Subject: Remote-controlled monitor for our fire posts

Hello,

We equip tank farms and recycling yards with fixed fire posts. Crews now aim the water by hand, too close to the fire. We need a remote-controlled fixed water monitor, 3 inch class, with its fog nozzle, a control box and two keypads: one on a cable at the box, one cordless.

It bolts to our riser: 4 inch class 150 flange, eight 19 mm holes on a 190.5 mm circle. Some older posts have other flange patterns, so the flange must be replaceable on its own. The outlet must have a 2.5 inch NH male hose thread, because we also use other nozzles.

The waterway must take 4,800 L/min at 10 bar, and 16 bar at most. Your nozzle should pass at least 3,400 L/min with 10 bar at its inlet, and go from straight jet to a fog of 90° or wider within 10 seconds.

At full flow we need 300° of rotation at 15°/s, and elevation from -30° to +80° at 8°/s. The aim must hold with the power off, and the crew must be able to change aim and pattern with ordinary hand tools when the battery is flat.

Each post has a 12 V DC supply, rated for 260 W. Everything stands outdoors in dust and spray (IP65), often idle for months, and must then move at once.

Our cabinets leave 950 mm of height above the riser's flange and a clear circle of 500 mm radius, with the nozzle at any angle. The monitor should weigh no more than 25 kg, so that two people can lift it onto the riser.

We expect to take 300 a year and aim at €4,000 each, complete, with first-year tooling included.

Regards,
Head of purchasing, fire posts

The designer's answer:

**A jet that must not steer itself**

I start with the water. 4,800 L/min is 0.08 m³/s, and 10 bar gives a jet speed of 44.7 m/s, so the reaction is 1,000 × 0.08 × 44.7 = 3.6 kN. That force decides the layout. If the nozzle simply left the elevation swivel through one elbow, it would sit about 106 mm to the side of the rotation axis, and the jet would twist the turret with 3.6 kN × 0.106 m = 380 N·m. I would need a drive about four times as strong just to turn against the jet.

So the waterway swings out in a C-bend, runs sideways through the elevation swivel and comes back through an S-bend to the centre plane. The jet line then passes through both axes. This costs two cored castings and some pressure, but the drives only see friction, weight and small errors.

The cabinet decides the bends. With ordinary 3 inch long-radius elbows (114 mm), this C-bend would put the elevation axis at 242 + 2 × 114 × sin 70° + 114 = 570 mm, and the nozzle's mouth near 1,020 mm. I use centre-line radii of 65 and 53 mm. The axis comes to 414 mm, and the mouth's outer edge, 449 mm from it, reaches 863 mm. The bore is 72 mm in an 81 mm pipe; at 16 bar the hoop stress is 1.6 × 72 / (2 × 4.5) = 13 MPa.

**Two swivels on plastic balls**

At 16 bar the water pushes each swivel apart over its 85 mm seal bore with 9.1 kN. The base also takes the jet's moment. At that pressure my nozzle pushes with 1,000 × 0.08 × 56.6 = 4.5 kN instead of 3.6, acting 240 mm above the middle of the base's upper ball rows: about 1,080 N·m.

Bought slewing bearings round a 72 mm waterway would be heavy and dear, so I turn the races directly in housing and spigot and feed loose balls through plugged holes. Stainless balls are the obvious choice, but against aluminium the contact is about ten times stiffer than with polyamide-imide (PAI). Contact pressure rises with stiffness to the power two thirds, so steel would go well over 1,000 MPa. With PAI balls in three upper rows I estimate 840 N on the worst one, and 320 MPa in the housing, where the casting first yields at 305. So the base has six rows: 34 balls on Ø88 and five times 40 on Ø104, all 7.94 mm. The tilt then puts 4 × 1,080 / (0.104 × 200 × sin 35°) = 362 N on the worst upper ball, the push 4 × 4,500 / (200 × cos 35°) = 110 and the lift 9,100 / (234 × sin 35°) = 68, together 540 N. The rows don't share evenly, so I allow 610 N: 320 × (610 / 840)^(1/3) = 288 MPa in the housing, and 307 on the spigot, where the ball first yields at 350, before the 6061 at 410. That is still thin.

The elevation swivel has two rows of 6.35 mm balls, and the jet line passes between them, 29 mm from the 42 balls on Ø88 and 15 mm from the 50 on Ø104. The larger row so takes 4,500 × 29 / 44 = 2,970 N of the push. Its worst ball carries 4 × 2,970 / (50 × cos 35°) = 290 N of that and 9,100 / (92 × sin 35°) = 172 of the water's thrust, together 462 N. That makes 288 × (462 / 610)^(1/3) × (7.94 / 6.35)^(2/3) = 305 MPa in the C-bend's casting, just where it first yields. With 7.94 mm balls, 34 and 40 of them, it would be 362 + 214 = 576 N and 288 × (576 / 610)^(1/3) = 283 MPa, but the wider race needs the dust seal and the ring about 1.5 mm further out.

The nozzle's coupling has one row of 35 balls of 6.35 mm. 16 bar over its 74 mm barrel is 6.9 kN, or 6,900 / (35 × sin 35°) = 344 N a ball, which makes 307 × (344 / 610)^(1/3) × (7.94 / 6.35)^(2/3) = 294 MPa on the cast nozzle body; steel balls would dent it. In use the jet presses the nozzle back by more than the gasket's squeeze adds.

**Holding the aim with the power off**

For rotation I allow 18 N·m for a jet 5 mm off line and 20 N·m for seals and balls. Elevation adds about 7 kg of nozzle, bend and water at 0.25 m, 17 N·m. So the needs are about 40 and 55 N·m.

A spur drive would be more efficient but needs a brake on each axis, and a brake must be released before anyone can aim by hand. A single-start worm with a lead angle of 4.85° holds by itself when greased, and a spanner on its free end turns it. Both axes share one worm set: module 2, 48 teeth, 60 mm centres. Rotation has a 90 W, 3,000 rpm motor with a 20:1 gearhead: 0.286 N·m × 20 × 0.81 × 48 × 0.45 = 100 N·m, at 3,000 / 20 / 48 = 3.1 rpm, or 18.7°/s. Elevation has 60 W and 36:1, for 107 N·m at 10.4°/s.

The wheel's teeth are cut on the spigot itself. A separate bronze rim would be stronger, but adds a piece and a joint on each axis. The price decides for integral teeth. They bear with 340 MPa at rated torque, but with 410 at the motors' current limits, just where 6061 first yields. So the limits for both axes have to come down, and the teeth's wear is to be tested. There is no clutch, and a hard pull on the hand spanner against a stop can bend them and let a running jet swing. The hand hexagon on each axis needs a clutch that slips at 5 N·m, or 5 × 48 × 0.45 = 108 N·m at the wheel.

Pressed pins and M12 dog screws end the travel. A Hall sensor on each swivel feels a magnet before the end, so that the motors stop short of the pins, even after someone has aimed by hand.

**From jet to fog**

Moving the baffle would change the pattern, but 10 bar over the 57 mm throat is 2.6 kN on it, and the rod would have to be sealed in the water. I fix the baffle and slide an outer sleeve 20 mm instead, which I estimate at 650 N. A 30 W motor drives a small worm, a 20-tooth bronze wheel and an M10 screw, good for 1,210 N at 2.5 mm/s. The screw locks itself and runs in grease inside a closed bronze nut. The gap between lip and baffle is about 1,500 mm²; at 44.7 m/s that is 4,000 L/min before losses, and I expect about 3,800.

**What 300 a year and €4,000 allow**

Six large pieces want to be castings: flange, base housing, both bends, nozzle body and sleeve. Six die-casting tools at perhaps €30,000 each would put €600 on every monitor in the first year, and the curved waterways need sand cores anyway. So they are sand cast in A356 and machined where they seal, run or bolt. Bronze would resist corrosion better, but the flange alone, 0.81 litres, would weigh 7.1 kg in place of 2.2 and take my 21.4 kg estimate past 25.

Spigots, caps and the nozzle coupling are turned from 6061-T6; worms, lead screw, ring screws and stop pins from stainless 303. The spider that carries the baffle is investment cast in stainless 316, because its thin vanes stand in the stream. The motor covers and key mats are moulded in simple tools. Gearmotors, thrust bearings, O-rings, lip seals and enclosures are bought.

The flange is a separate piece on a 3 inch pipe nipple, so an older post only needs another threaded flange.

**Cables that follow without a slip ring**

Rotation stops at 330°, so loops are enough. The trunk to the turret has 440 mm free where the end of travel needs about 360, and the nozzle's lead has 340 where the lowest elevation needs 305. All cables stay outside the water. The box holds three motor bridges with current limits of 16, 10 and 5 A, and a stop relay.

**Assembly and service**

Flange, nipple and base housing are wrenched together with sealant. The spigot goes in with its O-rings, the balls are fed in and plugged, then the worm follows and its cap sets the end play. The C-bend screws onto the spigot until three set screws meet their keyways, and a ring jams it. The elevation swivel is built the same way, and the S-bend is held in it by six fitted radial screws. Gearmotors bolt on from outside and come off without opening the waterway. The nozzle is built on the bench and screwed on; clips and cables follow. Grease nipples serve the gears, the sleeve and the base's lower two ball rows.

**Against the brief**

- Riser flange with eight 19 mm holes on 190.5 mm, separate flange, 2.5 inch NH male outlet: met.
- Height 863 mm of 950 and radius 449 mm of 500, with the sleeve forward: met.
- Mass: met on an estimate of 21.4 kg, against 25.
- 16 bar: missed in the elevation swivel, whose cast housing reaches 305 MPa against 305; 7.94 mm balls would bring it to 283. Elsewhere not shown yet: the other weak points are the races in the base housing, at 288 MPa, and on the nozzle body, at 294, both against 305. That is too close for estimated ball loads, and so is the 283. How the balls share the load, with the races' tolerances, has to be worked out before release, then tested.
- 4,800 L/min: the structure is sized for the reaction; the pressure lost in the bends is to be tested.
- Nozzle flow, about 3,800 L/min: to be tested. It does not use the waterway's full rating.
- Pattern: 20 mm in 8 s, met. The fog ring's cone is 110°; the fog itself is to be tested.
- Rotation 330° at 18.7°/s, elevation -35° to +90° at 10.4°/s: met by calculation. Each axis creeps within 6° of its ends, which would make the last degree down to -30° slow, so the lower creep begins 4° before the end, at -31°. Its braking and the swivels' friction at full flow are to be tested. At -35° the nozzle still passes over the rotation drive.
- Holding without power: met at rest by the lead angle; under a shaking jet, to be tested.
- Hand tools: met for the pattern, with a 5 mm hexagon, though the full stroke takes 20 / 1.5 × 20 = 267 turns. Missed for the aim: a 10 mm hexagon turns each axis, but a hard pull can bend the teeth. A clutch that fits the worm's free end, and still slips at 5 N·m after months outdoors, has to be worked out.
- 12 V, 260 W: met, with 20.8 A or 250 W at rated load. With all three motors at their own limits it would draw 31 A, or 372 W, so the controller also holds their sum to 21 A, or 252 W, which slows them only at such peaks.
- IP65 and months of standing: sealed and greased for it, to be tested.
- Control box and two keypads, one cabled and one cordless: the cases are drawn, but the boards are only outlines. Their layout, the radio's range and its cells' life over idle months have to be worked out, then tested.
- €4,000: not costed; pieces, labour and first-year tooling have to be added up before release. Sand castings, integral teeth, a shared worm set and stock enclosures serve it. Four items work against it: the keypad lid needs six board bosses that a stock lid lacks, the pattern motor needs a foot plate cut to my bracket, the base has six ball rows to machine and fill, and the hand clutches come on top.

The model that follows doesn't have the hand clutches, the elevation swivel's larger balls or the lower current limits yet, and all three hold up its release.

design.py (build123d, millimetres) builds the pieces and their assembly, and ends with product, the parts list, where each made piece names the folder of its shop programs. Its other words: bodies: what moves as one, the first standing still; joins: how the copies of a body hold; joints: a tree, each at 0 in the pose drawn; stops: copies that meet at the end of a range; couples: gears, screws, belts and cables; cables: drawn only; order: each copy with the way it comes from, and how far; show: about six seconds of the product at work; stands: false if it is held, hung or bolted down; mounted: what a wall, door or bench holds; beside: lies by the product; carries: the load of its use; yearly: how many are made in a year; spec: the ratings, loads, sizes and flows of such a product; drives: what moves each axis; tools: tool points with their payload; unit: two parts of one bought reducer or screw. Part 1 of 4:

FILE: design.py
"""Remote-controlled fire water monitor, 3 inch waterway, with fog nozzle, control box and two keypads."""
import math
from collections import namedtuple

from build123d import *


# Axes and waterway
ROTATION_Z = 127  # middle of the rotation gear
ELEVATION_Z, ELEVATION_Y = 414, -10  # elevation axis, and the middle of its gear along it
ELEVATION = 52.5
ROTATION_RANGE, ELEVATION_RANGE, STROKE = (-165, 165), (-35, 90), 20  # at its lowest the nozzle still passes over the rotation drive
PIPE_D = 81
BORE = 72
# Threads are drawn at their basic sizes and cut clear of them by so much on the pitch diameter: a male one to 6g, and either one of a hard anodised pair by the coat's 0.06 more
THREAD_PLAY, ANODISED_PLAY = 0.1, 0.16
DOG_POINTS = {6: (4, 3.25), 8: (5.5, 2), 10: (7, 2.5), 12: (8.5, 3.25), 16: (12, 4.3)}  # ISO 4028: diameter and length, by thread
DOG_SCREW_L = 16  # of the stops and the guide screw
EDGE_BREAK = 0.4  # on cut edges that a hand meets
C_START, C_R1, C_TURN, C_R2 = 242, 65, 70, 53  # C-bend: foot, first radius and angle, second radius
S_START, S_R1, S_TURN, S_R2 = 38, 68, 54, 84  # S-bend: foot, first radius, angle of return, second radius

# Inlet: ASME B16.5 flange, 4 inch class 150, on a 3 inch close nipple
FLANGE_D, FLANGE_T, FLANGE_PCD, FLANGE_HOLE, FLANGE_HOLES = 229, 24, 190.5, 19, 8
FLANGE_CLOCK = -5  # where the flange came tight on its thread
HUB_D, HUB_TOP, HUB_FILLET = 102, 34, 6
BSP_D, BSP_PITCH, BSP_TAPER, BSP_HEIGHT = 87.884, 2.309, 1 / 16, 1.479  # ISO 7-1 pressure-tight joint, taper R 3 in parallel Rp 3
BSP_HAND_TIGHT, BSP_ENGAGED, BSP_THREAD_L = 20.6, 24, 30  # from the nipple's end: it is wrenched 1.5 turns past its gauge plane
BSP_SOCKET_L, BSP_RELIEF, BSP_RELIEF_D = 25, 7.5, 90
NIPPLE_D, NIPPLE_BORE, NIPPLE_L, NIPPLE_Z = 88.9, 77.9, 62, HUB_TOP - BSP_ENGAGED

# Swivel, along its axis from the middle of the gear; the worm lies along x at +y
HOUSING_D, NECK_D = 122, 104
JOURNAL_LOW, JOURNAL_HIGH, JOURNAL_PLAY = 88, 104, 0.1
SWIVEL_GAP = 0.6  # a spigot stands clear of its housing and runs on the balls alone
SEAL_BORE, SEAL_CONE = 85, (-24, -27.5)  # the O-rings pass the low race untouched, then a cone leads them into their own bore
SPIGOT_END, HOUSING_FLOOR = -40.5, -41
CHAMBER_FLOOR, JOURNAL_START = -8, 20.5
Row = namedtuple("Row", "d z ball balls plug plug_length plug_angle plug_face")  # a ring of loose balls, and the plug of its loading hole
# The swivels' balls are PAI, since steel would dent the aluminium races. A race is a pointed arch: its flanks' radius is a share of the ball's diameter, and they touch the ball at an angle, so that the contacts end short of the edges.
# At 16 bar the jet's moment and the lift put 610 N on the worst ball of the base: a Hertz peak of 307 MPa on the spigot and 288 in the housing, where PAI first yields at 350, 6061 at 410 and A356 at 305. The head's worst ball takes 462 N, which puts 305 in its housing too: it still needs balls of 7.938, for 283
LOW_ROW, RACE_FLANK, RACE_ANGLE, RACE_PLAY, RACE_BREAK = -19, 0.55, 35, 0.04, 0.2
# The loading holes of the base's upper rows lie to the side of the forward jet, where the balls carry least. A plug's dog point ends at the race's bottom, and its thread short of it
BASE_ROWS = [Row(JOURNAL_LOW, LOW_ROW, 7.938, 34, 10, 10, 35, 58), *[Row(JOURNAL_HIGH, z, 7.938, 40, 10, 10, angle, 66) for z, angle in ((26.5, 98), (37, 82), (47.5, 98), (58, 82), (68.5, 98))]]
HEAD_ROWS = [Row(JOURNAL_LOW, LOW_ROW, 6.35, 42, 8, 8, 0, 61.5), Row(JOURNAL_HIGH, 25, 6.35, 50, 8, 8, 0, 63.5)]
PLUG_BOSS_D, PLUG_PADS, PLUG_CLEAR = 15, ((22, 90), (70, 110)), 0.1
RACE_NIPPLE_ANGLE, NIPPLE_THREAD_L = 270, 5.5  # the base's two lower rows have a grease fitting each
SEAL_GROOVES, SEAL_W, SEAL_DEPTH = (-32.2, -38), 3.6, 2.4  # lower edges, for O-rings 80 x 3
THIN_W, THIN_DEPTH = 2.65, 1.6  # groove for a 2 mm O-ring
FINE_SEAL_W, FINE_SEAL_DEPTH = 2.15, 1.2  # groove for a 1.5 mm O-ring
STOP_Z, BASE_STOP, HEAD_STOP, STOP_THREAD, STOP_TIP, LAND_R = 14.5, 0, -12, 12, 47.3, 47  # stop screw, its angle in each housing, and the land under its dog point
PIN_Z, PIN_D, PIN_L, PIN_DEPTH, PIN_PRESS = 15.3, 10, 12.6, 8.5, 0.04  # stop pin
STOP_LEAD, LOW_STOP_LEAD = 15, 13  # degrees from a pin to the stop screw at the end of a range, and at the lowest elevation; they meet at 11
SENSOR_ANGLE, SENSOR_THREAD, SENSOR_L, SENSOR_TIP, SENSOR_LEAD_D = 26, 8, 30, 52.3, 4  # the limit sensor looks at the land, over the stop pins
LIMIT_MAGNET_D, LIMIT_MAGNET_T, LIMIT_SEAT_D, LIMIT_SEAT_L, LIMIT_LEAD = 8, 3, 8.1, 3.2, 4  # a magnet lies so many degrees beyond each end of a range
GREASE_Z, GREASE_ANGLE = 1, 8
BASE_STEP, BASE_TOP, BASE_DUST = -13, 78, 74
BASE_FOOT, HEX_TOP, HEX_AF, HEX_CORNERS, HEX_CHAMFER = -79, -48, 106, 117, 6
HEAD_END, HEAD_STEP, HEAD_TOP, HEAD_DUST = -46, -18, 33.5, 29.3
COLLAR_Z, COLLAR_D, COLLAR_H, COLLAR_CONE, COLLAR_LIP = 91, 110, 22, 8, 1  # on the rotation spigot
COLLAR_THREAD, FINE_PITCH, RELIEF_W = 96, 1.5, 3
COLLAR_THREAD_L, COLLAR_NOSE_L, COLLAR_SEAL, COLLAR_FLOOR = 13, 21.9, 16.6, 22.5  # from the collar's face
# The C-bend is screwed on until its three screws meet their keyways, which they do once a turn; then the black ring is jammed up against it
COLLAR_LOCK_Z, COLLAR_LOCKS = 6.5, (90, 180, 300)
COLLAR_SCREW_TIP, COLLAR_KEYWAY_W, COLLAR_KEYWAY_PLAY = 45, 6.1, 2
JAM_H, JAM_HOLE, JAM_HOLES = 11.5, 5, (150, 330)  # holes for a hook spanner
RING_Z, RING_T = 34, 14  # black ring of the elevation spigot
SOCKET_D, SOCKET_FLOOR, SOCKET_SEAL = 90, 27, 29.5
# The ring's screws are fitted pins with threaded heads, in holes reamed through ring and stub together. At 16 bar the worst takes 2.55 kN: 56 MPa of bearing in the stub, 90 of bending
RING_SCREWS, RING_SCREW_THREAD, RING_SCREW_PITCH, RING_SCREW_HEAD = tuple(range(30, 360, 60)), 10, 1, 8
RING_SHANK_D, RING_SHANK_PLAY, RING_SCREW_TIP, RING_SCREW_L, RING_SLOT = 9, 0.03, 39.5, 21, (1.5, 2)
STUB_BORE = 67  # the stub's wall is thicker under the pins
CLIP_BOSS_D, HEAD_CLIP_Z, HEAD_CLIP_R = 14, -11, 63
BASE_CLIP_R, TRUNK_CLIP_Y = 91, 58

# Worm set: normal module 2, one start, 48 throated teeth with relieved ends. Two teeth bear along their throats: 340 MPa at rated torque, 410 at the current limit, and 160 at their roots
MODULE, TEETH, GEAR_W, GEAR_RIM_D, WORM_CENTRES, HELIX, BACKLASH = 2, 48, 14, 102.5, 60, 4.85, 0.2
WORM_HALF, WORM_SHOULDER, WORM_SHOULDER_D = 18, 22, 18
SHAFT_D, SHAFT_PLAY, STUB_D = 12, 0.04, 10
WORM_STUB, WORM_END, OVERRIDE_AF = (-57, -44), (57, 67), 10
THRUST_D, THRUST_H, WASHER_SEAT, BUSH_D, BUSH_L = 26, 9, 3, 18, 12
TUNNEL_D, TUNNEL_END, TUNNEL_BORE, TUNNEL_POCKET, SPOT_D = 41, 46, 30.5, 24, 43
CAP_THREAD, CAP_THREAD_L, CAP_D, CAP_AF, CAP_HEAD, CAP_NOSE_D = 32, 12, 41, 36, 9, 29
CAP_GAP = 0.5  # under the cap's head: it is screwed in until the worm has no end play
LIP_SEAL_D, LIP_SEAL_W = 22, 7
KEY_B, KEY_L, KEY_DEPTH, KEY_HUB = 4, 10, 2.5, 1.8
SLEEVE_D, SLEEVE_L = 20, 26  # shaft coupling

# Axis drive, along the motor from the outer face of its plate; +y points to the swivel
PAD_X, PAD_T, PAD_HALF, HEAD_PAD_TOP = 68, 9, 40, 33
PLATE_W, PLATE_L, PLATE_T, PLATE_R = 80, 98, 10, 4
PLATE_SCREWS = [(-27, -44.5), (27, -44.5), (27, 44.5), (-18, 44.5)]  # the last keeps clear of the upper ball races
PILOT_D, PILOT_H, GEARHEAD_PILOT = 30, 2, 34
FRAME, FRAME_R, SHAFT_OFFSET = 80, 7, 15  # 80 mm gearmotor frame: four M5 on a circle of 94
FRAME_SCREWS = [(x, y) for x in (-33.2, 33.2) for y in (-33.2, 33.2)]
GEARHEAD_L, MOTOR_FLANGE, MOTOR_SEAM, MOTOR_END, MOTOR_AF, MOTOR_FLAT = 32, 41, 70, 103, 78, 52
ROTATION_RATIO, ELEVATION_RATIO, ROTATION_WATTS, ELEVATION_WATTS = 20, 36, 90, 60
COVER_D, COVER_L, COVER_WALL, COVER_FOOT, DRAFT = 76, 31, 2.5, 3, 1
COVER_STOP_D, COVER_SEAL_W = 7.6, 4
COVER_SCREWS = [(x, y) for x in (-34, 34) for y in (-21, 21)]
OUTLET_W, OUTLET_Y, OUTLET_H, GROMMET_HOLE, GROMMET_X, GROMMET_Z = 36, 40, 20, 10, 8, 9
LID_L, LID_W, LID_H, LID_WALL, LID_MID, LID_SCREWS = 60, 34, 6, 2, 71, (-24, -8, 10)  # terminal cover
ENCODER_D, ENCODER_HOLE, ENCODER_LIFT, BOARD_T = 58, 12, 5, 1.6
ENCODER_SCREWS = [(x, y) for x in (-22, 22) for y in (-11, 11)]
ENCODER_TERMINAL_Y, MOTOR_LEADS, MOTOR_LEAD_HOLE = 19, [(-8, -16), (8, -16)], 2.2
CABLE_D, LEAD_D = 7, 6

# Nozzle, along the jet from the rear face of its body; +y is up, the drive lies at +x
NOZZLE_U = 262
NH_D, NH_PITCH, OUTLET_BORE = 77.9, 3.387, 63.5  # 2.5 inch NH hose thread, NFPA 1963
NH_MALE_PLAY, NH_FEMALE_PLAY = 0.2, 0.49  # they give its pitch diameters of 75.5 and 76.2
NH_LENGTH, NH_DEPTH, NH_RELIEF = 25.4, 23.8, 5.5  # the male end is longer than the coupling is deep, so the gasket takes all the tightening
GASKET_D, GASKET_BORE, GASKET_T, GASKET_GROOVE, GASKET_SEAT = 81, 65, 5, 6.3, 4.2  # it is squeezed to its seat
S_BOSS_U, S_BOSS_D, S_BOSS_TOP = 199, 24, 47
S_COLLAR_D = 98
SWIVEL_D, SWIVEL_FRONT, LUG_D, LUG_W, LUG_FRONT, LUG_ANGLE, LUGS = 92, 14, 100, 12, 2, 35, 6
SWIVEL_LOCK_Z = -15
BARREL_D, BARREL_L, THROAT = 74, 146, 57
SWIVEL_ROW = Row(BARREL_D, 7, 6.35, 35, 8, 6, 197, SWIVEL_D / 2)
BARREL_SEALS, BARREL_PLAY, SLEEVE_BORE = (85, 91), 0.16, 74.4
BARREL_NECK, BARREL_NECK_DEPTH = (54.5, 57.3), 1  # cast clear of the sleeve, where the gear tower keeps the lathe's tool away
# The spider leaves 2160 mm2 open, against 1470 between lip and baffle, and costs half a bar
SPIDER_D, SPIDER_Z, SPIDER_L, SPIDER_HUB, SPIDER_NOSE, SPIDER_WAIST = 60, 4, 30, 16, 14, 10  # nose and vanes are thickest at the waist
VANE_T, VANE_NOSE, VANE_TAIL, SPIDER_TAP_L, SPIDER_HOLE_L = 3, 6, 1.6, 21, 24
STEM_D, STEM_THREAD, STEM_PITCH, STEM_START, BAFFLE_Z, STEM_END = 16, 12, 1.75, 16, 138, 160
BAFFLE_D, BAFFLE_RIM, BAFFLE_END, BAFFLE_RECESS, BAFFLE_FLOOR = 64, 155, 159, 32, 152
SLEEVE_OD, SLEEVE_REAR, SLEEVE_FLARE, SLEEVE_FRONT, MOUTH_D = 93, 55, 139, 151, 118
JET_BORE, JET_BORE_Z, FOG_THREAD, FOG_THREAD_L = 80, 124, 88, 8
FOG_END, FOG_MOUTH, FOG_TEETH, FOG_SLOT, FOG_FLOOR = 163, 114, 24, 5, 156
GUIDE_Z, GUIDE_BOSS_D, GUIDE_BOSS_R, GUIDE_THREAD, GUIDE_TIP = 100, 20, 50, 6, 34
GUIDE_SLOT, GUIDE_OVERRUN, SLOT_FLOOR = 4.2, 1.5, 0.5  # the guide screw's dog is only a key, and never reaches its slot's ends
# A second dog, under the sleeve, ends the stroke: 45 MPa on the slot's end at the current limit
SLEEVE_STOP_Z, SLEEVE_STOP_THREAD, SLEEVE_STOP_TIP, SLEEVE_STOP_SLOT, SLEEVE_STOP_BOSS = 105, 16, 33, 12.3, 24
SLEEVE_GREASE_Z = 118
STRIP_T, STRIP_W, STRIP_GROOVE, STRIP_GAP, STRIPS = 1.5, 6.1, 6.3, 3, (60.5, SLEEVE_GREASE_Z)  # the sleeve rides on two PTFE strips, whose gaps let the grease through
STRIP_BEVEL = (0.3, 0.8)  # depth and length, on both edges
LEAD_IN_DEPTH, LEAD_IN_ANGLE, LEAD_IN_ROUND = 0.6, 20, 2  # ISO 3601-2: the O-rings stand 0.4 proud of the sleeve's bore, and enter it at its rear and again past the rear strip
FINE_MODULE, FINE_TEETH, FINE_CENTRES, FINE_HELIX, FINE_W, FINE_RIM_D = 1, 20, 16, 4.8, 7, 23.4
SCREW_X, FINE_Z, SCREW_THREAD, SCREW_PITCH = 61, 31, 10, 1.5  # lead screw and worm
TOWER_X, TOWER_Y, TOWER_Z = (27, 65), (-28, 51), (17, 52)
GEAR_BARREL_D, GEAR_BORE, GEAR_FLOOR, EAR_Y, EAR_W, EAR_END = 37, 27, 47, 19, 14, 26
# The gear chamber is packed with grease and shut: O-rings at its cover and on both faces of the bracket, lip seals on screw and worm
GEAR_NOSE_D, GEAR_NOSE, SCREW_BUSH_L, SCREW_SEAL_W, GEAR_SPIGOT_L, GEAR_SEAL_Z = 25, 56.5, 6, 3, 6, 18.6
FACE_SEAL_D, FACE_SEAL_DEPTH = 17, 1.15
FINE_BORE, FINE_FLOOR, SMALL_D, SMALL_SEAT, SMALL_L, SMALL_FLANGE = 15, -12, 6, 8, 6, 12
FLANGE_LIP, END_PLAY = 1, 0.3  # of the flanged bushes, and of the shafts between them
FINE_SEAL_D, FINE_SEAL_FLOOR, FINE_OVERRIDE, FINE_OVERRIDE_AF = 16, -20, (-37, -30), 5  # the worm's foot leaves the tower through a lip seal
GEAR_COVER_T, SCREW_TAIL, SCREW_TAIL_D, SCREW_RELIEF, SCREW_END = 5, 9.5, 8, 84, 117
TAIL_THRUST_D, TAIL_THRUST_H, TAIL_THRUST_Z = 16, 5, 15.8  # the bearing that takes the push to straight jet
TAIL_SEAT, TAIL_BUSH_L, TAIL_BOSS_D, TAIL_BOSS_H = 10, 6, 20, 6
LUG_Z, NUT_LUG_D, NUT_D, NUT_L, NUT_FLANGE = (62, 86), 27, 18, 62, 3
NUT_PITCH, NUT_RELIEF_D, NUT_RELIEF_W, NUT_AF = 1, 16.4, 2, 19  # the nut is screwed into the lug by its hexagon flange, so that it can pull as well as push; a set screw locks it
NUT_TUBE_D, NUT_BORE, NUT_BORE_L, NUT_SEAL_Z = 16, 12.3, 23, -1.8  # the nut is a tube that keeps the thread in grease: an O-ring on the screw's plain journal, and a plug in front
BRACKET_X, BRACKET_Z, BRACKET_T = (0, 81), (-11, 52), 6
BRACKET_SCREWS = [(32, 46), (32, 21.5), (59, 22)]
BRACKET_R = 4  # a screw holds the motor's foot in each front corner
SMALL_FRAME, SMALL_CENTRE, SMALL_PITCH, SMALL_RATIO = 56, (35, 21), 46, 3  # pattern gearmotor; its one spur stage sets the output 14 off its axis, toward a corner
SMALL_PLATE_T, SMALL_LUG, SMALL_GEARHEAD, SMALL_CAP, SMALL_END = 4, 7, 26, 51, 95
SEAM_W, SEAM_DEPTH = 0.8, 0.5

# Control box and keypads, in stock enclosures: size along x, size along y, height of the case, height of the lid, wall, corner radius, screw
BOX = (171, 121, 40, 13, 3, 6, 4)
KEYPAD = (65, 115, 30, 8, 2.5, 5, 3)
BOX_FIXINGS, FIXING_WELL, FIXING_HOLE = [(x, y) for x in (-79.5, 79.5) for y in (-43.5, 43.5)], 8, 4.5  # for wall screws, under the lid and outside its seal
CASE_SEAL_T, CASE_SEAL_GAP = 3, 2  # closed-cell foam, squeezed to the stops; also under the motor covers
GLAND_Z, GLAND_X, SOCKET_HOLE, SOCKET_PITCH = 23, 46, 20, 23
MAIN_BOARD, MAIN_SCREWS, BOARD_BOSS = (146, 76), [(x, y) for x in (-67, 0, 67) for y in (-32, 32)], 8.5
TERMINAL_Y, MOTOR_TERMINALS, ENCODER_TERMINAL, KEYPAD_HEADER, KEY_PLUG_Y = 29, (-46, -12, 22), 48, 12, 34
KEY_BOARD, KEY_SCREWS, KEY_LIFT = (54, 107), [(x, y) for x in (-20, 20) for y in (-42, -11, 29)], 8.5
BOSS_D, BOSS_HOLE = 6.2, 8.4
KEY_D, KEY_PLAY, FILM_T = 10, 0.3, 0.3
ROUND_KEYS = [(0, 46), (-18, 17), (0, 17), (18, 17), (0, 3)]
ARROW_KEYS = [((0, -18), 90), ((-15, -29), 180), ((15, -29), 0), ((0, -40), 270)]
JET_KEY, FOG_KEY, LAMPS = (-18, 3), (18, 3), [(-16, 40), (16, 40)]

# Worked out from the sizes above
TRANSVERSE = MODULE / math.cos(math.radians(HELIX))
GEAR_D, WORM_LEAD = TEETH * TRANSVERSE + 2 * MODULE, math.pi * TRANSVERSE
WORM_D = 2 * WORM_CENTRES - TEETH * TRANSVERSE
FINE_TRANSVERSE = FINE_MODULE / math.cos(math.radians(FINE_HELIX))
FINE_GEAR_D, FINE_LEAD = FINE_TEETH * FINE_TRANSVERSE + 2 * FINE_MODULE, math.pi * FINE_TRANSVERSE
FINE_WORM_D, FINE_X = 2 * FINE_CENTRES - FINE_TEETH * FINE_TRANSVERSE, SCREW_X - FINE_CENTRES
Wheel = namedtuple("Wheel", "module teeth helix width backlash throat_d rim_d hob_r")  # each wheel's hob is a copy of its worm
WHEEL = Wheel(MODULE, TEETH, HELIX, GEAR_W, BACKLASH, GEAR_D, GEAR_RIM_D, WORM_D / 2 + 1.25 * MODULE)
FINE_WHEEL = Wheel(FINE_MODULE, FINE_TEETH, FINE_HELIX, FINE_W, BACKLASH / 2, FINE_GEAR_D, FINE_RIM_D, FINE_WORM_D / 2 + 1.25 * FINE_MODULE)
THRUST_SEAT = WORM_SHOULDER + THRUST_H
BSP_TIP_D, BSP_END = BSP_D - BSP_HAND_TIGHT * BSP_TAPER, BASE_FOOT + BSP_SOCKET_L
NH_START = -GASKET_SEAT - NH_LENGTH
MOTOR_Y = WORM_CENTRES - SHAFT_OFFSET
UP = (Align.CENTER, Align.CENTER, Align.MIN)


def sin(degrees):
    return math.sin(math.radians(degrees))


def cos(degrees):
    return math.cos(math.radians(degrees))


def tan(degrees):
    return math.tan(math.radians(degrees))


def half_section(points, plane=Plane.XZ):
    """A closed outline through (radius, height); a third number is the radius of an arc to that point, positive clockwise."""
    with BuildSketch(plane) as outline:
        with BuildLine():
            for a, b in zip(points, [*points[1:], points[0]]):
                if len(b) > 2:
                    RadiusArc(a[:2], b[:2], b[2])
                elif a[:2] != b[:2]:
                    Line(a[:2], b[:2])
        make_face()
    return outline.sketch


def turned(points):
    """The outline revolved about z."""
    with BuildPart() as solid:
        revolve(half_section(points), Axis.Z)
    return solid.part


def band(d0, d1, z, width):
    """A ring between two diameters: a groove or a relief."""
    return turned([(d0 / 2, z), (d1 / 2, z), (d1 / 2, z + width), (d0 / 2, z + width)])


def flank(row):
    """The radius of a race's flank, and how far its centre lies behind the ball's and to the other side."""
    r = RACE_FLANK * row.ball
    offset = r - row.ball / 2 - RACE_PLAY
    return r, offset * cos(RACE_ANGLE), offset * sin(RACE_ANGLE)


def race_depth(row):
    r, behind, aside = flank(row)
    return math.sqrt(r ** 2 - aside ** 2) - behind


def race(row, gap=0):
    """The race of a row, with broken edges: in its bore, or in a journal that is smaller by the gap."""
    (r, behind, aside), side = flank(row), -1 if gap else 1
    edge = (row.d - gap) / 2 + side * RACE_BREAK
    half = math.sqrt(r ** 2 - (gap / 2 + RACE_BREAK + behind) ** 2) - aside
    return turned([(edge - side, row.z - half - 1), (edge, row.z - half), (row.d / 2 + side * race_depth(row), row.z, -side * r), (edge, row.z + half, -side * r), (edge - side, row.z + half + 1)])


def radial(angle, r, z):
    """A place on a round face about z, with its own z pointing outward."""
    return Location(Plane((r * cos(angle), r * sin(angle), z), x_dir=(0, 0, 1), z_dir=(cos(angle), sin(angle), 0)))


def drilled(d, depth, tap=0, tap_depth=0):
    """A drilled hole down from z = 0 with the drill's point, and its thread at the major diameter."""
    mouth = [(tap / 2, 1), (tap / 2, -tap_depth), (d / 2, -tap_depth)] if tap else [(d / 2, 1)]
    return turned([(0, 1), *mouth, (d / 2, -depth), (0, -depth - d / 2 / tan(59))])


def boss(d, length):
    """A cast boss down from its face at z = 0, with draft and a rounded edge."""
    return turned([(0, 0), (d / 2 - 1.5, 0), (d / 2, -1.5, 1.5), (d / 2 + length * tan(2), -length), (0, -length)])


def waterway(d, start, heading, normal, legs):
    """A round section led along straights (a length) and bends (radius, degrees about the normal)."""
    at, way, normal, runs = Vector(start), Vector(heading), Vector(normal), []
    for leg in legs:
        disc = Face(Wire.make_circle(d / 2, Plane(at, x_dir=normal, z_dir=way)))
        if isinstance(leg, tuple):
            radius, angle = leg
            centre, spin = at + normal.cross(way) * math.copysign(radius, angle), Axis((0, 0, 0), normal)
            runs.append(Solid.revolve(disc, abs(angle), Axis(centre, normal * math.copysign(1, angle))))
            at, way = centre + (at - centre).rotate(spin, angle), way.rotate(spin, angle)
        else:
            runs.append(Solid.extrude(disc, way * leg))
            at += way * leg
    return runs[0].fuse(*runs[1:])


def sagitta(radius, half):
    return radius - math.sqrt(radius ** 2 - half ** 2)


def half_chord(radius, rise):
    return math.sqrt(radius ** 2 - (radius - rise) ** 2)


def throated_rim(wheel):
    """The rim of a worm wheel from its lower face up, hollowed to wrap round the worm."""
    r, half = wheel.rim_d / 2, half_chord(wheel.hob_r, (wheel.rim_d - wheel.throat_d) / 2)
    return [(r, -wheel.width / 2), (r, -half), (r, half, wheel.hob_r), (r, wheel.width / 2)]


def gap_section(wheel, z, rise):
    """A tooth gap about +x, in the plane at z: an involute one, shifted outward by rise."""
    r = wheel.throat_d / 2 - wheel.module
    pressure, involute = math.atan(tan(20) / cos(wheel.helix)), lambda a: math.tan(a) - a
    at_pitch = (math.pi / 2 - 2 * rise / wheel.module * tan(20)) / wheel.teeth + wheel.backlash / 2 / r
    half = lambda rho: math.degrees(at_pitch - involute(pressure) + involute(math.acos(min(r * math.cos(pressure) / rho, 1))))
    flank = [(rho * cos(half(rho)), rho * sin(half(rho))) for rho in (r + rise + (0.6 * k - 1.25) * wheel.module for k in range(5))]
    with BuildSketch(Location((0, 0, z), math.degrees(z * tan(wheel.helix) / r))) as gap:
        with BuildLine():
            for side in (1, -1):
                Spline(*[(x, side * y) for x, y in flank])
            for x, y in (flank[0], flank[-1]):
                Line((x, y), (x, -y))
        make_face()
    return gap.sketch


def tooth_gaps(wheel):
    """The gaps of a right-handed worm wheel about z: they rise with its throat, then run straight out. In the middle plane a tooth stands on +x."""
    most = (wheel.rim_d - wheel.throat_d) / 2
    half = half_chord(wheel.hob_r, most)
    throat = [gap_section(wheel, k * half / 2, sagitta(wheel.hob_r, k * half / 2)) for k in range(-2, 3)]
    with BuildPart() as gap:
        loft(throat)
        for side, last in ((-1, throat[0]), (1, throat[-1])):
            loft([last, gap_section(wheel, side * (wheel.width / 2 + 0.5), most)])
    return [Rot(0, 0, (k + 0.5) * 360 / wheel.teeth) * gap.part for k in range(wheel.teeth)]


def worm_groove(module, d, lead, half):
    """The turns of a right-handed worm's groove about z; at z = 0 the groove lies on +x."""
    root, out = d / 2 - 1.25 * module, d / 2 + 1.1 * module
    width = lambda r: lead / 4 + 0.02 * module + (r - d / 2) * tan(20)
    section = half_section([(root, -width(root)), (out, -width(out)), (out, width(out)), (root, width(root))])
    turn = sweep(section, Helix(lead, lead, d / 2), is_frenet=True)
    count = math.ceil(half / lead + 0.5)
    return [Pos(0, 0, k * lead) * turn for k in range(-count, count)]


def keyway(z):
    """A closed keyway on the +x side of a 10 mm shaft along z."""
    with BuildPart() as slot:
        with BuildSketch(Plane((STUB_D / 2 - KEY_DEPTH, 0, z), x_dir=(0, 0, 1), z_dir=(1, 0, 0))):
            SlotOverall(KEY_L, KEY_B)
        extrude(amount=KEY_B)
    return slot.part


# Where the groups stand
ROTATION = Pos(0, 0, ROTATION_Z)
HEAD = Pos(0, ELEVATION_Y, ELEVATION_Z) * Rot(-90, 0, 0)
OUTLET = Pos(0, 0, ELEVATION_Z) * Rot(0, -ELEVATION, 0)  # x along the jet, y along the elevation axis
NOZZLE = OUTLET * Location(Plane((NOZZLE_U, 0, 0), x_dir=(0, 1, 0), z_dir=(1, 0, 0)))
SWIVELS = [ROTATION, HEAD]
SPIGOTS = [ROTATION, HEAD * Rot(0, 0, -ELEVATION)]
WORM_AXIS = Location(Plane((0, WORM_CENTRES, 0), x_dir=(0, -1, 0), z_dir=(1, 0, 0)))  # in a swivel
DRIVE = Location(Plane((-PAD_X - PLATE_T, MOTOR_Y, 0), x_dir=(0, 0, -1), z_dir=(-1, 0, 0)))  # in a swivel
WORMS, DRIVES = [s * WORM_AXIS for s in SWIVELS], [s * DRIVE for s in SWIVELS]
COLLAR = Pos(0, 0, ROTATION_Z + COLLAR_Z)
STUB = Pos(0, ELEVATION_Y, 0) * Rot(-90, 0, 0)  # the elevation swivel, seen from the S-bend
TIP = OUTLET.inverse() * NOZZLE  # the nozzle, seen from the S-bend
FINE_AXIS = Location(Plane((FINE_X, 0, FINE_Z), x_dir=(1, 0, 0), z_dir=(0, 1, 0)))  # in the nozzle
SCREW_AXIS = Pos(SCREW_X, 0, 0)
GEAR_GREASE = SCREW_AXIS * radial(0, GEAR_BARREL_D / 2, FINE_Z)
BRACKET = Location(Plane((0, TOWER_Y[1], 0), x_dir=(1, 0, 0), z_dir=(0, 1, 0)))  # its y runs against the jet
SMALL_DRIVE = BRACKET * Pos(SMALL_CENTRE[0], -SMALL_CENTRE[1], BRACKET_T)
SMALL_SCREWS = [(x * SMALL_PITCH / 2, y * SMALL_PITCH / 2) for x in (-1, 1) for y in (-1, 1)]
SMALL_SHAFT = (FINE_X - SMALL_CENTRE[0], SMALL_CENTRE[1] - FINE_Z)
FOOT_SCREWS = [(x - SMALL_CENTRE[0], SMALL_CENTRE[1] + BRACKET_R - BRACKET_Z[1]) for x in (BRACKET_X[0] + BRACKET_R, BRACKET_X[1] - BRACKET_R)]
STOP_PINS = [[BASE_STOP + ROTATION_RANGE[1] + STOP_LEAD], [HEAD_STOP + ELEVATION_RANGE[0] - LOW_STOP_LEAD, HEAD_STOP + ELEVATION_RANGE[1] + STOP_LEAD]]  # on each spigot; one pin ends both ways of the rotation
LIMIT_SEATS = [[radial(SENSOR_ANGLE + angle, LAND_R, STOP_Z) for angle in (low - LIMIT_LEAD, high + LIMIT_LEAD)] for low, high in (ROTATION_RANGE, ELEVATION_RANGE)]  # on each spigot
RING_SCREW_Z = RING_Z + RING_T / 2
TRUNK_SEAT = Pos(PAD_T / 2 - PAD_X, TRUNK_CLIP_Y, HEAD_PAD_TOP)  # on the edge of the elevation drive's pad


# ---- Inlet

FLANGE_OUTSIDE = [(FLANGE_D / 2 - 1, 0), (FLANGE_D / 2, 1), (FLANGE_D / 2, FLANGE_T - 1.5), (FLANGE_D / 2 - 1.5, FLANGE_T, -1.5), (HUB_D / 2 + HUB_FILLET, FLANGE_T),
                  (HUB_D / 2, FLANGE_T + HUB_FILLET, HUB_FILLET), (HUB_D / 2, HUB_TOP - 2), (HUB_D / 2 - 2, HUB_TOP, -2)]
FLANGE_FLOOR = HUB_TOP - BSP_SOCKET_L
FLANGE_INSIDE = [(BSP_D / 2 + 1, HUB_TOP), (BSP_D / 2, HUB_TOP - 1), (BSP_D / 2, FLANGE_FLOOR), (BSP_RELIEF_D / 2, FLANGE_FLOOR), (BSP_RELIEF_D / 2, 1), (BSP_RELIEF_D / 2 + 1, 0)]


def make_inlet_flange():
    with BuildPart() as flange:
        revolve(half_section([*FLANGE_OUTSIDE, *FLANGE_INSIDE]), Axis.Z)
        with PolarLocations(FLANGE_PCD / 2, FLANGE_HOLES):
            Cylinder(FLANGE_HOLE / 2, 3 * FLANGE_T, mode=Mode.SUBTRACT)
        chamfer(flange.edges(Select.NEW).filter_by(GeomType.CIRCLE), EDGE_BREAK)
    return flange.part


NIPPLE_CONE = [(BSP_TIP_D / 2 - BSP_HEIGHT, 0), *[((BSP_TIP_D + z * BSP_TAPER) / 2, z) for z in (BSP_HEIGHT, NIPPLE_L / 2)]]


def make_pipe_nipple():
    with BuildPart() as nipple:
        revolve(half_section([(NIPPLE_BORE / 2, 0), *NIPPLE_CONE, *[(r, NIPPLE_L - z) for r, z in NIPPLE_CONE[::-1]], (NIPPLE_BORE / 2, NIPPLE_L)]), Axis.Z)
    return nipple.part


# ---- Swivel housings

def housing_bore(top):
    """The stepped bore of a swivel, from its mouth inward, with lead-ins for the seals."""
    return [(JOURNAL_HIGH / 2 + 0.5, top), (JOURNAL_HIGH / 2, top - 1), (JOURNAL_HIGH / 2, CHAMBER_FLOOR),
            (JOURNAL_LOW / 2 + 0.8, CHAMBER_FLOOR), (JOURNAL_LOW / 2, CHAMBER_FLOOR - 2), (JOURNAL_LOW / 2, SEAL_CONE[0]), (SEAL_BORE / 2, SEAL_CONE[1]), (SEAL_BORE / 2, HOUSING_FLOOR)]


def housing_step(z):
    """The shoulder from the neck up to the gear chamber, sloped to leave the sand."""
    return [(NECK_D / 2, z - 3.5), (NECK_D / 2 + 2.5, z - 0.8, 3), (HOUSING_D / 2 - 2.5, z), (HOUSING_D / 2, z + 3, -3)]


def motor_pad(top, stock=0):
    """The pad of an axis drive, and the web that joins it to the neck."""
    with BuildPart() as pad:
        with BuildSketch(Plane.YZ.offset(-PAD_X - stock)):
            with Locations((MOTOR_Y, (top - PAD_HALF) / 2)):
                RectangleRounded(PLATE_L, top + PAD_HALF, PLATE_R)
        extrude(amount=PAD_T + stock)
        with BuildSketch(Plane.YZ.offset(PAD_T - PAD_X)):
            with Locations((10, (top - PAD_HALF) / 2)):
                RectangleRounded(24, top + PAD_HALF - 6, PLATE_R)
        extrude(amount=16)
    return pad.part


def worm_tunnel(stock=0):
    r, rear = TUNNEL_D / 2, PAD_T - PAD_X
    return WORM_AXIS * turned([(0, rear - 1), (r + 3, rear - 1), (r + 3, rear), (r, rear + 3, 3), (r + 1, 0), (r, TUNNEL_END + stock), (0, TUNNEL_END + stock)])


def plug_seat(row):
    return radial(row.plug_angle, row.plug_face, row.z)


def plug_reach(row):
    """From the face of a loading hole down to the tip of its plug."""
    return row.plug_face - row.d / 2 - race_depth(row) - PLUG_CLEAR


def plug_pad(rows, first, last):
    """A curved pad for the loading holes of these rows, between two angles."""
    r, low, high = rows[0].plug_face, rows[0].z - PLUG_BOSS_D / 2, rows[-1].z + PLUG_BOSS_D / 2
    with BuildPart() as pad:
        revolve(half_section([(r - 8, low - 3), (r - 1.5, low - 0.5), (r, low + 1), (r, high - 1), (r - 1, high - 0.2), (r - 8, high + 0.4)], Plane.XZ.rotated((0, 0, first))), Axis.Z, last - first)
    return pad.part


TAP_DRILLS = {8: 6.8, 10: 8.5}


def housing_cuts(top, rows, stop):
    """All that is machined in a swivel housing."""
    bush_end, cap = -THRUST_SEAT - BUSH_L, TUNNEL_END - CAP_THREAD_L - 1
    worm_bore = [(0, -PAD_X - 1), (PILOT_D / 2, -PAD_X - 1), (PILOT_D / 2, PILOT_H + 0.5 - PAD_X), (TUNNEL_POCKET / 2, PILOT_H + 0.5 - PAD_X), (TUNNEL_POCKET / 2, bush_end), (BUSH_D / 2, bush_end),
                 (BUSH_D / 2, -THRUST_SEAT), (THRUST_D / 2, -THRUST_SEAT), (THRUST_D / 2, WASHER_SEAT - THRUST_SEAT), (TUNNEL_BORE / 2, WASHER_SEAT - THRUST_SEAT), (TUNNEL_BORE / 2, cap), (CAP_THREAD / 2, cap), (CAP_THREAD / 2, TUNNEL_END), (SPOT_D / 2, TUNNEL_END), (SPOT_D / 2, TUNNEL_END + 4), (0, TUNNEL_END + 4)]
    return [turned([(0, top + 1), (JOURNAL_HIGH / 2 + 0.5, top + 1), *housing_bore(top), (0, HOUSING_FLOOR)]), *[race(row) for row in rows], WORM_AXIS * turned(worm_bore),
            *[plug_seat(row) * drilled(TAP_DRILLS[row.plug], row.plug_face - row.d / 2 + 1, row.plug, plug_reach(row)) for row in rows],
            *[radial(angle, HOUSING_D / 2, z) * drilled(d, (HOUSING_D - JOURNAL_HIGH) / 2 + 1.5) for d, angle, z in ((STOP_THREAD, stop, STOP_Z), (SENSOR_THREAD, SENSOR_ANGLE, STOP_Z), (6, GREASE_ANGLE, GREASE_Z))],
            *[DRIVE * Pos(x, y, -PLATE_T) * drilled(4.2, 9.5, 5, 8) for x, y in PLATE_SCREWS]]


def base_casting(stock=0, crown=0):
    """The base housing before it is bored; crown is the draft of the two flats that lie along the pull."""
    corner = HEX_AF / 2 / cos(30)
    flat = lambda side: [(side * corner / 2, side * HEX_AF / 2), *([(0, side * (HEX_AF / 2 + crown))] if crown else []), (-side * corner / 2, side * HEX_AF / 2), (-side * corner, 0)]
    with BuildPart() as casting:
        with BuildSketch(Plane.XY.offset(BASE_FOOT - stock)):
            Polygon(*flat(1), *flat(-1), align=None)
        extrude(amount=HEX_TOP - BASE_FOOT + stock)
        revolve(half_section([(0, BASE_FOOT - stock), (NECK_D / 2, BASE_FOOT - stock), (HEX_CORNERS / 2, BASE_FOOT + 3), (HEX_CORNERS / 2, HEX_TOP - HEX_CHAMFER), (NECK_D / 2 - 1, HEX_TOP), (0, HEX_TOP)]), Axis.Z, mode=Mode.INTERSECT)
        revolve(half_section([(0, HEX_TOP - HEX_CHAMFER), (NECK_D / 2, HEX_TOP - HEX_CHAMFER), *housing_step(BASE_STEP), (HOUSING_D / 2, BASE_TOP - 2), (HOUSING_D / 2 - 2, BASE_TOP + stock), (0, BASE_TOP + stock)]), Axis.Z)
        add([motor_pad(PAD_HALF, stock), worm_tunnel(stock), radial(90, BASE_CLIP_R, 0) * boss(CLIP_BOSS_D + 2, 16)])
        add([plug_pad(BASE_ROWS[:1], *PLUG_PADS[0]), plug_pad(BASE_ROWS[1:], *PLUG_PADS[1])])
    return casting.part


BASE_INLET = [(BSP_D / 2 + 1, BASE_FOOT), (BSP_D / 2, BASE_FOOT + 1), (BSP_D / 2, BSP_END), (BSP_RELIEF_D / 2, BSP_END), (BSP_RELIEF_D / 2, BSP_END + BSP_RELIEF),
              (BORE / 2, BSP_END + BSP_RELIEF), (BORE / 2, HOUSING_FLOOR + 1)]
RACE_NIPPLE_SEATS = [radial(RACE_NIPPLE_ANGLE, d / 2, row.z) * Rot(0, 0, 180) for d, row in zip((NECK_D, HOUSING_D), BASE_ROWS)]


def make_base_housing():
    with BuildPart() as housing:
        add(base_casting())
        revolve(half_section([(0, BASE_FOOT), *BASE_INLET, (0, HOUSING_FLOOR + 1)]), Axis.Z, mode=Mode.SUBTRACT)
        add(housing_cuts(BASE_TOP, BASE_ROWS, BASE_STOP), mode=Mode.SUBTRACT)
        add([radial(90, BASE_CLIP_R, 0) * drilled(4.2, 11, 5, 9), *[seat * drilled(6, 7) for seat in RACE_NIPPLE_SEATS]], mode=Mode.SUBTRACT)
    return housing.part


def c_way(d, before, after):
    """The C-bend's section along its centre line, run on by before and after."""
    straight = (ELEVATION_Z - C_START - (C_R1 + C_R2) * sin(C_TURN) - C_R2) / cos(C_TURN)
    return waterway(d, (0, 0, C_START - before), (0, 0, 1), (1, 0, 0), [before, (C_R1, C_TURN), straight, (C_R2, -90 - C_TURN), after])


def c_casting(stock=0):
    """The C-bend with its collar and the elevation housing, before it is hollowed."""
    collar = [(0, -stock), (COLLAR_D / 2 - 1, -stock), (COLLAR_D / 2, 1), (COLLAR_D / 2, COLLAR_H - 4), (COLLAR_D / 2 + COLLAR_LIP, COLLAR_H - 2.5), (COLLAR_D / 2 - 2, COLLAR_H + 1.3, -4),
              (PIPE_D / 2 - 3, COLLAR_H + COLLAR_CONE), (0, COLLAR_H + COLLAR_CONE)]
    head = [(0, HEAD_END - 4), (PIPE_D / 2 - 4, HEAD_END - 4), (NECK_D / 2 - 4, HEAD_END), (NECK_D / 2, HEAD_END + 5, -5), *housing_step(HEAD_STEP), (HOUSING_D / 2, HEAD_TOP - 1), (HOUSING_D / 2 - 1, HEAD_TOP + stock), (0, HEAD_TOP + stock)]
    with BuildPart() as casting:
        add(c_way(PIPE_D, 10, 10))
        for feature, blend in ((COLLAR * turned(collar), 5), (HEAD * turned(head), 4), (HEAD * radial(270, HEAD_CLIP_R, HEAD_CLIP_Z) * boss(CLIP_BOSS_D, 12), 1.5)):
            add(feature)
            fillet(casting.edges(Select.NEW), blend)
        for feature in (motor_pad(HEAD_PAD_TOP, stock), worm_tunnel(stock), *[plug_seat(row) * boss(PLUG_BOSS_D, row.plug_face - row.d / 2 - 3) for row in HEAD_ROWS]):
            add(HEAD * feature)
    return casting.part


COLLAR_INSIDE = [(COLLAR_THREAD / 2 + 0.5, 0), (COLLAR_THREAD / 2, 0.5), (COLLAR_THREAD / 2, COLLAR_THREAD_L + 1), (SEAL_BORE / 2 + 0.8, COLLAR_THREAD_L + 1), (SEAL_BORE / 2, COLLAR_THREAD_L + 2.6), (SEAL_BORE / 2, COLLAR_FLOOR)]


def make_c_bend():
    with BuildPart() as bend:
        add(c_casting())
        add(c_way(BORE, 10, 10), mode=Mode.SUBTRACT)
        add(COLLAR * turned([(0, 0), *COLLAR_INSIDE, (0, COLLAR_FLOOR)]), mode=Mode.SUBTRACT)
        add(COLLAR * band(COLLAR_THREAD - 2, COLLAR_THREAD + 0.6, COLLAR_THREAD_L + 1 - RELIEF_W, RELIEF_W), mode=Mode.SUBTRACT)
        add([COLLAR * radial(angle, COLLAR_D / 2, COLLAR_LOCK_Z) * drilled(6, 9) for angle in COLLAR_LOCKS], mode=Mode.SUBTRACT)
        add([HEAD * cut for cut in housing_cuts(HEAD_TOP, HEAD_ROWS, HEAD_STOP)], mode=Mode.SUBTRACT)
        add([HEAD * place * drilled(3.3, 9, 4, 7.5) for place in (radial(270, HEAD_CLIP_R, HEAD_CLIP_Z), TRUNK_SEAT)], mode=Mode.SUBTRACT)
    return bend.part


# ---- Spigots: the turning half of each swivel, with the worm wheel cut on it

def waterway_mouth(z, inward):
    """The broken edge of a spigot's bore, from its face at z inward."""
    return [(BORE / 2 + EDGE_BREAK, z), (BORE / 2, z + inward * EDGE_BREAK)]


SEAL_R, LOW_R, HIGH_R = [(d - SWIVEL_GAP) / 2 for d in (SEAL_BORE, JOURNAL_LOW, JOURNAL_HIGH)]
NOSE_R = (SEAL_BORE - JOURNAL_PLAY) / 2
SPIGOT_FOOT = [(SEAL_R - 0.7, SPIGOT_END), (SEAL_R, SPIGOT_END + 1.2), (SEAL_R, SEAL_CONE[1] + 0.5), (LOW_R, SEAL_CONE[0] + 0.2), (LOW_R, -GEAR_W / 2), *throated_rim(WHEEL),
               (LAND_R, GEAR_W / 2), (LAND_R, JOURNAL_START), (HIGH_R - 0.3, JOURNAL_START), (HIGH_R, JOURNAL_START + 0.3)]
ROTATION_NOSE = [(HIGH_R, BASE_TOP - EDGE_BREAK), (HIGH_R - EDGE_BREAK, BASE_TOP), (COLLAR_THREAD / 2, BASE_TOP), (COLLAR_THREAD / 2, COLLAR_Z + COLLAR_THREAD_L - 1), (COLLAR_THREAD / 2 - 1, COLLAR_Z + COLLAR_THREAD_L),
                 (NOSE_R, COLLAR_Z + COLLAR_THREAD_L), (NOSE_R, COLLAR_Z + COLLAR_NOSE_L - 1), (NOSE_R - 0.6, COLLAR_Z + COLLAR_NOSE_L)]
RING_TOP = RING_Z + RING_T
RING_OUTSIDE = [(HIGH_R, RING_Z), (HOUSING_D / 2 - 0.5, RING_Z), (HOUSING_D / 2, RING_Z + 0.5), (HOUSING_D / 2, RING_TOP - 0.5), (HOUSING_D / 2 - 0.5, RING_TOP)]
RING_INSIDE = [(SOCKET_D / 2 + 0.5, RING_TOP), (SOCKET_D / 2, RING_TOP - 0.5), (SOCKET_D / 2, SOCKET_FLOOR), *waterway_mouth(SOCKET_FLOOR, -1)]


def spigot(outline, rows, dust, pins, limits):
    with BuildPart() as part:
        revolve(half_section([*waterway_mouth(SPIGOT_END, 1)[::-1], *SPIGOT_FOOT, *outline]), Axis.Z)
        add([*[race(row, SWIVEL_GAP) for row in rows], band(JOURNAL_HIGH - 2 * THIN_DEPTH, JOURNAL_HIGH, dust, THIN_W)], mode=Mode.SUBTRACT)
        add([band(SEAL_BORE - 2 * SEAL_DEPTH, SEAL_BORE, z, SEAL_W) for z in SEAL_GROOVES], mode=Mode.SUBTRACT)
        add([radial(angle, LAND_R - PIN_DEPTH, PIN_Z) * Solid.make_cylinder(PIN_D / 2, PIN_L) for angle in pins], mode=Mode.SUBTRACT)
        add([seat * drilled(LIMIT_SEAT_D, LIMIT_SEAT_L) for seat in limits], mode=Mode.SUBTRACT)
        add(tooth_gaps(WHEEL), mode=Mode.SUBTRACT)
    return part.part

def make_rotation_spigot():
    with BuildPart() as part:
        add(spigot([*ROTATION_NOSE, *waterway_mouth(COLLAR_Z + COLLAR_NOSE_L, -1)], BASE_ROWS, BASE_DUST, STOP_PINS[0], LIMIT_SEATS[0]))
        add([band(COLLAR_THREAD - 2.4, COLLAR_THREAD + 1, BASE_TOP, RELIEF_W), band(SEAL_BORE - 2 * SEAL_DEPTH, SEAL_BORE, COLLAR_Z + COLLAR_SEAL, SEAL_W)], mode=Mode.SUBTRACT)
        with BuildSketch(*[radial(angle, COLLAR_SCREW_TIP, COLLAR_Z + COLLAR_LOCK_Z) for angle in COLLAR_LOCKS]):  # keyways for the collar's screws
            SlotCenterToCenter(COLLAR_KEYWAY_PLAY, COLLAR_KEYWAY_W)
        extrude(amount=COLLAR_THREAD / 2 - COLLAR_SCREW_TIP + 1, mode=Mode.SUBTRACT)
    return part.part


def make_collar_ring():
    with BuildPart() as jam_ring:
        Cylinder(JOURNAL_HIGH / 2, JAM_H, align=UP)
        Cylinder(COLLAR_THREAD / 2, JAM_H, align=UP, mode=Mode.SUBTRACT)
        chamfer(jam_ring.edges().filter_by(GeomType.CIRCLE), 0.4)
        add([radial(angle, JOURNAL_HIGH / 2, JAM_H / 2) * drilled(JAM_HOLE, 6) for angle in JAM_HOLES], mode=Mode.SUBTRACT)
    return jam_ring.part


RING_TAP_L = HOUSING_D / 2 - RING_SCREW_TIP - RING_SCREW_L + RING_SCREW_HEAD + 1.5 * RING_SCREW_PITCH
RING_SEATS, RING_SINK_D = [radial(angle, HOUSING_D / 2, RING_SCREW_Z) for angle in RING_SCREWS], RING_SCREW_THREAD + 2 * EDGE_BREAK


def make_elevation_spigot():
    with BuildPart() as part:
        add(spigot([*RING_OUTSIDE, *RING_INSIDE], HEAD_ROWS, HEAD_DUST, STOP_PINS[1], LIMIT_SEATS[1]))
        add(band(SOCKET_D - 1, SOCKET_D + 2 * THIN_DEPTH - 0.1, SOCKET_SEAL, THIN_W), mode=Mode.SUBTRACT)
        add([seat * drilled(RING_SHANK_D, 18, RING_SCREW_THREAD, RING_TAP_L) for seat in RING_SEATS], mode=Mode.SUBTRACT)
        add([seat * turned([(0, 0), (RING_SINK_D / 2, 0), (0, -RING_SINK_D / 2)]) for seat in RING_SEATS], mode=Mode.SUBTRACT)
    return part.part


RING_SHANK_R, RING_SHANK_L = (RING_SHANK_D - RING_SHANK_PLAY) / 2, RING_SCREW_L - RING_SCREW_HEAD
RING_SCREW_OUTSIDE = [(RING_SHANK_R - 0.4, 0), (RING_SHANK_R, 0.4), (RING_SHANK_R, RING_SHANK_L), (RING_SCREW_THREAD / 2, RING_SHANK_L + 0.5), (RING_SCREW_THREAD / 2, RING_SCREW_L - 0.5), (RING_SCREW_THREAD / 2 - 0.5, RING_SCREW_L)]


def make_ring_screw():
    with BuildPart() as screw:
        revolve(half_section([(0, 0), *RING_SCREW_OUTSIDE, (0, RING_SCREW_L)]), Axis.Z)
        with Locations((0, 0, RING_SCREW_L)):
            Box(2 * RING_SCREW_THREAD, *RING_SLOT, align=(Align.CENTER, Align.CENTER, Align.MAX), mode=Mode.SUBTRACT)
    return screw.part


PIN_R = (PIN_D + PIN_PRESS) / 2
PIN_OUTSIDE = [(PIN_R - 0.5, 0), (PIN_R, 0.5), (PIN_R, PIN_L - 0.8), (PIN_R - 0.8, PIN_L)]


def make_stop_pin():
    with BuildPart() as pin:
        revolve(half_section([(0, 0), *PIN_OUTSIDE, (0, PIN_L)]), Axis.Z)
    return pin.part


# ---- S-bend: x along the jet, y along the elevation axis

S_STRAIGHT = (S_START + S_R1 * cos(S_TURN) - S_R2 * (1 - cos(S_TURN))) / sin(S_TURN)
S_END = S_R1 * (1 + sin(S_TURN)) + S_STRAIGHT * cos(S_TURN) + S_R2 * sin(S_TURN)
S_BOSS = Pos(S_BOSS_U, sagitta(S_R2, S_END - S_BOSS_U), S_BOSS_TOP)
STUB_R, STUB_END = (SOCKET_D - JOURNAL_PLAY) / 2, SOCKET_FLOOR + 0.5
NH_OUTSIDE = [(NH_D / 2 - 2.4, -GASKET_SEAT), (NH_D / 2, -GASKET_SEAT - 2.4), (NH_D / 2, NH_START), (PIPE_D / 2, NH_START)]
OUTLET_CONE = [(BORE / 2, S_END - NOZZLE_U), (OUTLET_BORE / 2, NH_START)]


def s_way(d, before):
    return waterway(d, (0, S_START - before, 0), (0, 1, 0), (0, 0, 1), [before, (S_R1, -90 - S_TURN), S_STRAIGHT, (S_R2, S_TURN)])


def s_bore(before):
    """The waterway of the S-bend, with a smooth waist under the ring's screws."""
    r, waist = BORE / 2, STUB_BORE / 2
    with BuildPart() as bore:
        add(s_way(BORE, before))
        add(STUB * turned([(r + 3, STUB_END + 1), (r + 0.5, STUB_END + 1), (waist, RING_SCREW_Z - 4), (waist, RING_SCREW_Z + 4), (r + 3, RING_TOP + 14)]), mode=Mode.SUBTRACT)
    return bore.part


def s_casting(stock=0):
    """The S-bend before it is hollowed."""
    stub = [(0, STUB_END - stock), (STUB_R + stock - 0.7, STUB_END - stock), (STUB_R + stock, STUB_END + 1.2 - stock), (STUB_R + stock, RING_TOP - stock), (S_COLLAR_D / 2, RING_TOP - stock * 0.7),
            (S_COLLAR_D / 2, RING_TOP + 3), (PIPE_D / 2 - 3, RING_TOP + 7), (0, RING_TOP + 7)]
    outlet = [(0, stock - GASKET_SEAT), (PIPE_D / 2 + 4, stock - GASKET_SEAT), (PIPE_D / 2 + 4, NH_START + 5), (PIPE_D / 2, NH_START + 0.5)] if stock else [(0, -GASKET_SEAT), *NH_OUTSIDE]
    with BuildPart() as casting:
        add(s_way(PIPE_D, 5))
        add(STUB * turned(stub))
        fillet(casting.edges(Select.NEW), 3)
        add(TIP * turned([*outlet, (PIPE_D / 2, S_END - NOZZLE_U), (0, S_END - NOZZLE_U)]))
        add(S_BOSS * boss(S_BOSS_D, 14))  # for a pressure gauge, left undrilled
        fillet(casting.edges(Select.NEW), 3)
    return casting.part


STUB_HOLE_L = STUB_R - RING_SCREW_TIP + 0.5


def make_s_bend():
    with BuildPart() as bend:
        add(s_casting())
        add(s_bore(25), mode=Mode.SUBTRACT)
        add(TIP * turned([(0, S_END - NOZZLE_U), *OUTLET_CONE, (OUTLET_BORE / 2, 0), (0, 0)]), mode=Mode.SUBTRACT)
        add(TIP * band(NH_D - 4.8, NH_D + 1, NH_START, NH_RELIEF), mode=Mode.SUBTRACT)
        add([STUB * radial(angle, STUB_R, RING_SCREW_Z) * drilled(RING_SHANK_D, STUB_HOLE_L) for angle in RING_SCREWS], mode=Mode.SUBTRACT)
    return bend.part


# ---- Worm drive, along the worm

SHAFT_R = (SHAFT_D - SHAFT_PLAY) / 2
WORM_KEY_Z = sum(WORM_STUB) / 2
MOTOR_KEY_Z = WORM_KEY_Z - SLEEVE_L / 2 - 0.5
WORM_TIP_R = WORM_D / 2 + MODULE
WORM_CHAMFER = WORM_TIP_R - WORM_SHOULDER_D / 2  # it runs below the root, so the thread ends in no feather
WORM_FRONT = [(SHAFT_R - 0.9, WORM_END[1]), (SHAFT_R, WORM_END[1] - 2), (SHAFT_R, WORM_SHOULDER), (WORM_SHOULDER_D / 2, WORM_SHOULDER), (WORM_SHOULDER_D / 2, WORM_HALF), (WORM_TIP_R, WORM_HALF - WORM_CHAMFER)]
WORM_REAR = [(STUB_D / 2 - 0.52, WORM_STUB[0]), (STUB_D / 2 - 0.02, WORM_STUB[0] + 0.5), (STUB_D / 2 - 0.02, WORM_STUB[1]), (SHAFT_R - 0.4, WORM_STUB[1]), (SHAFT_R, WORM_STUB[1] + 0.4), *[(r, -z) for r, z in WORM_FRONT[2:]]]


def make_worm():
    with BuildPart() as worm:
        revolve(half_section([(0, WORM_STUB[0]), *WORM_REAR, *WORM_FRONT[::-1], (0, WORM_END[1])]), Axis.Z)
        for turn in worm_groove(MODULE, WORM_D, WORM_LEAD, WORM_HALF):
            add(turn, mode=Mode.SUBTRACT)
        add(keyway(WORM_KEY_Z), mode=Mode.SUBTRACT)
        with BuildSketch(Plane.XY.offset(WORM_END[0])):  # hexagon for a spanner, to aim by hand
            Circle(SHAFT_D)
            RegularPolygon(OVERRIDE_AF / 2, 6, major_radius=False, mode=Mode.SUBTRACT)
        extrude(amount=WORM_END[1] - WORM_END[0], mode=Mode.SUBTRACT)
    return worm.part


CAP_Z = TUNNEL_END + CAP_GAP
CAP_NOSE = THRUST_SEAT - CAP_Z
CAP_OUTSIDE = [(CAP_NOSE_D / 2 - 0.5, CAP_NOSE), (CAP_NOSE_D / 2, CAP_NOSE + 0.5), (CAP_NOSE_D / 2, -CAP_THREAD_L), (CAP_THREAD / 2 - 1, -CAP_THREAD_L), (CAP_THREAD / 2, 1 - CAP_THREAD_L), (CAP_THREAD / 2, 0), (CAP_D / 2, 0), (CAP_D / 2, CAP_HEAD - 1.5), (CAP_AF / 2, CAP_HEAD)]
CAP_INSIDE = [(LIP_SEAL_D / 2 + 0.4, CAP_HEAD), (LIP_SEAL_D / 2, CAP_HEAD - 1), (LIP_SEAL_D / 2, CAP_HEAD - LIP_SEAL_W - 1), (SHAFT_D / 2 + 1, CAP_HEAD - LIP_SEAL_W - 1),
              (SHAFT_D / 2 + 1, CAP_NOSE + BUSH_L), (BUSH_D / 2, CAP_NOSE + BUSH_L), (BUSH_D / 2, CAP_NOSE + 0.4), (BUSH_D / 2 + 0.4, CAP_NOSE)]
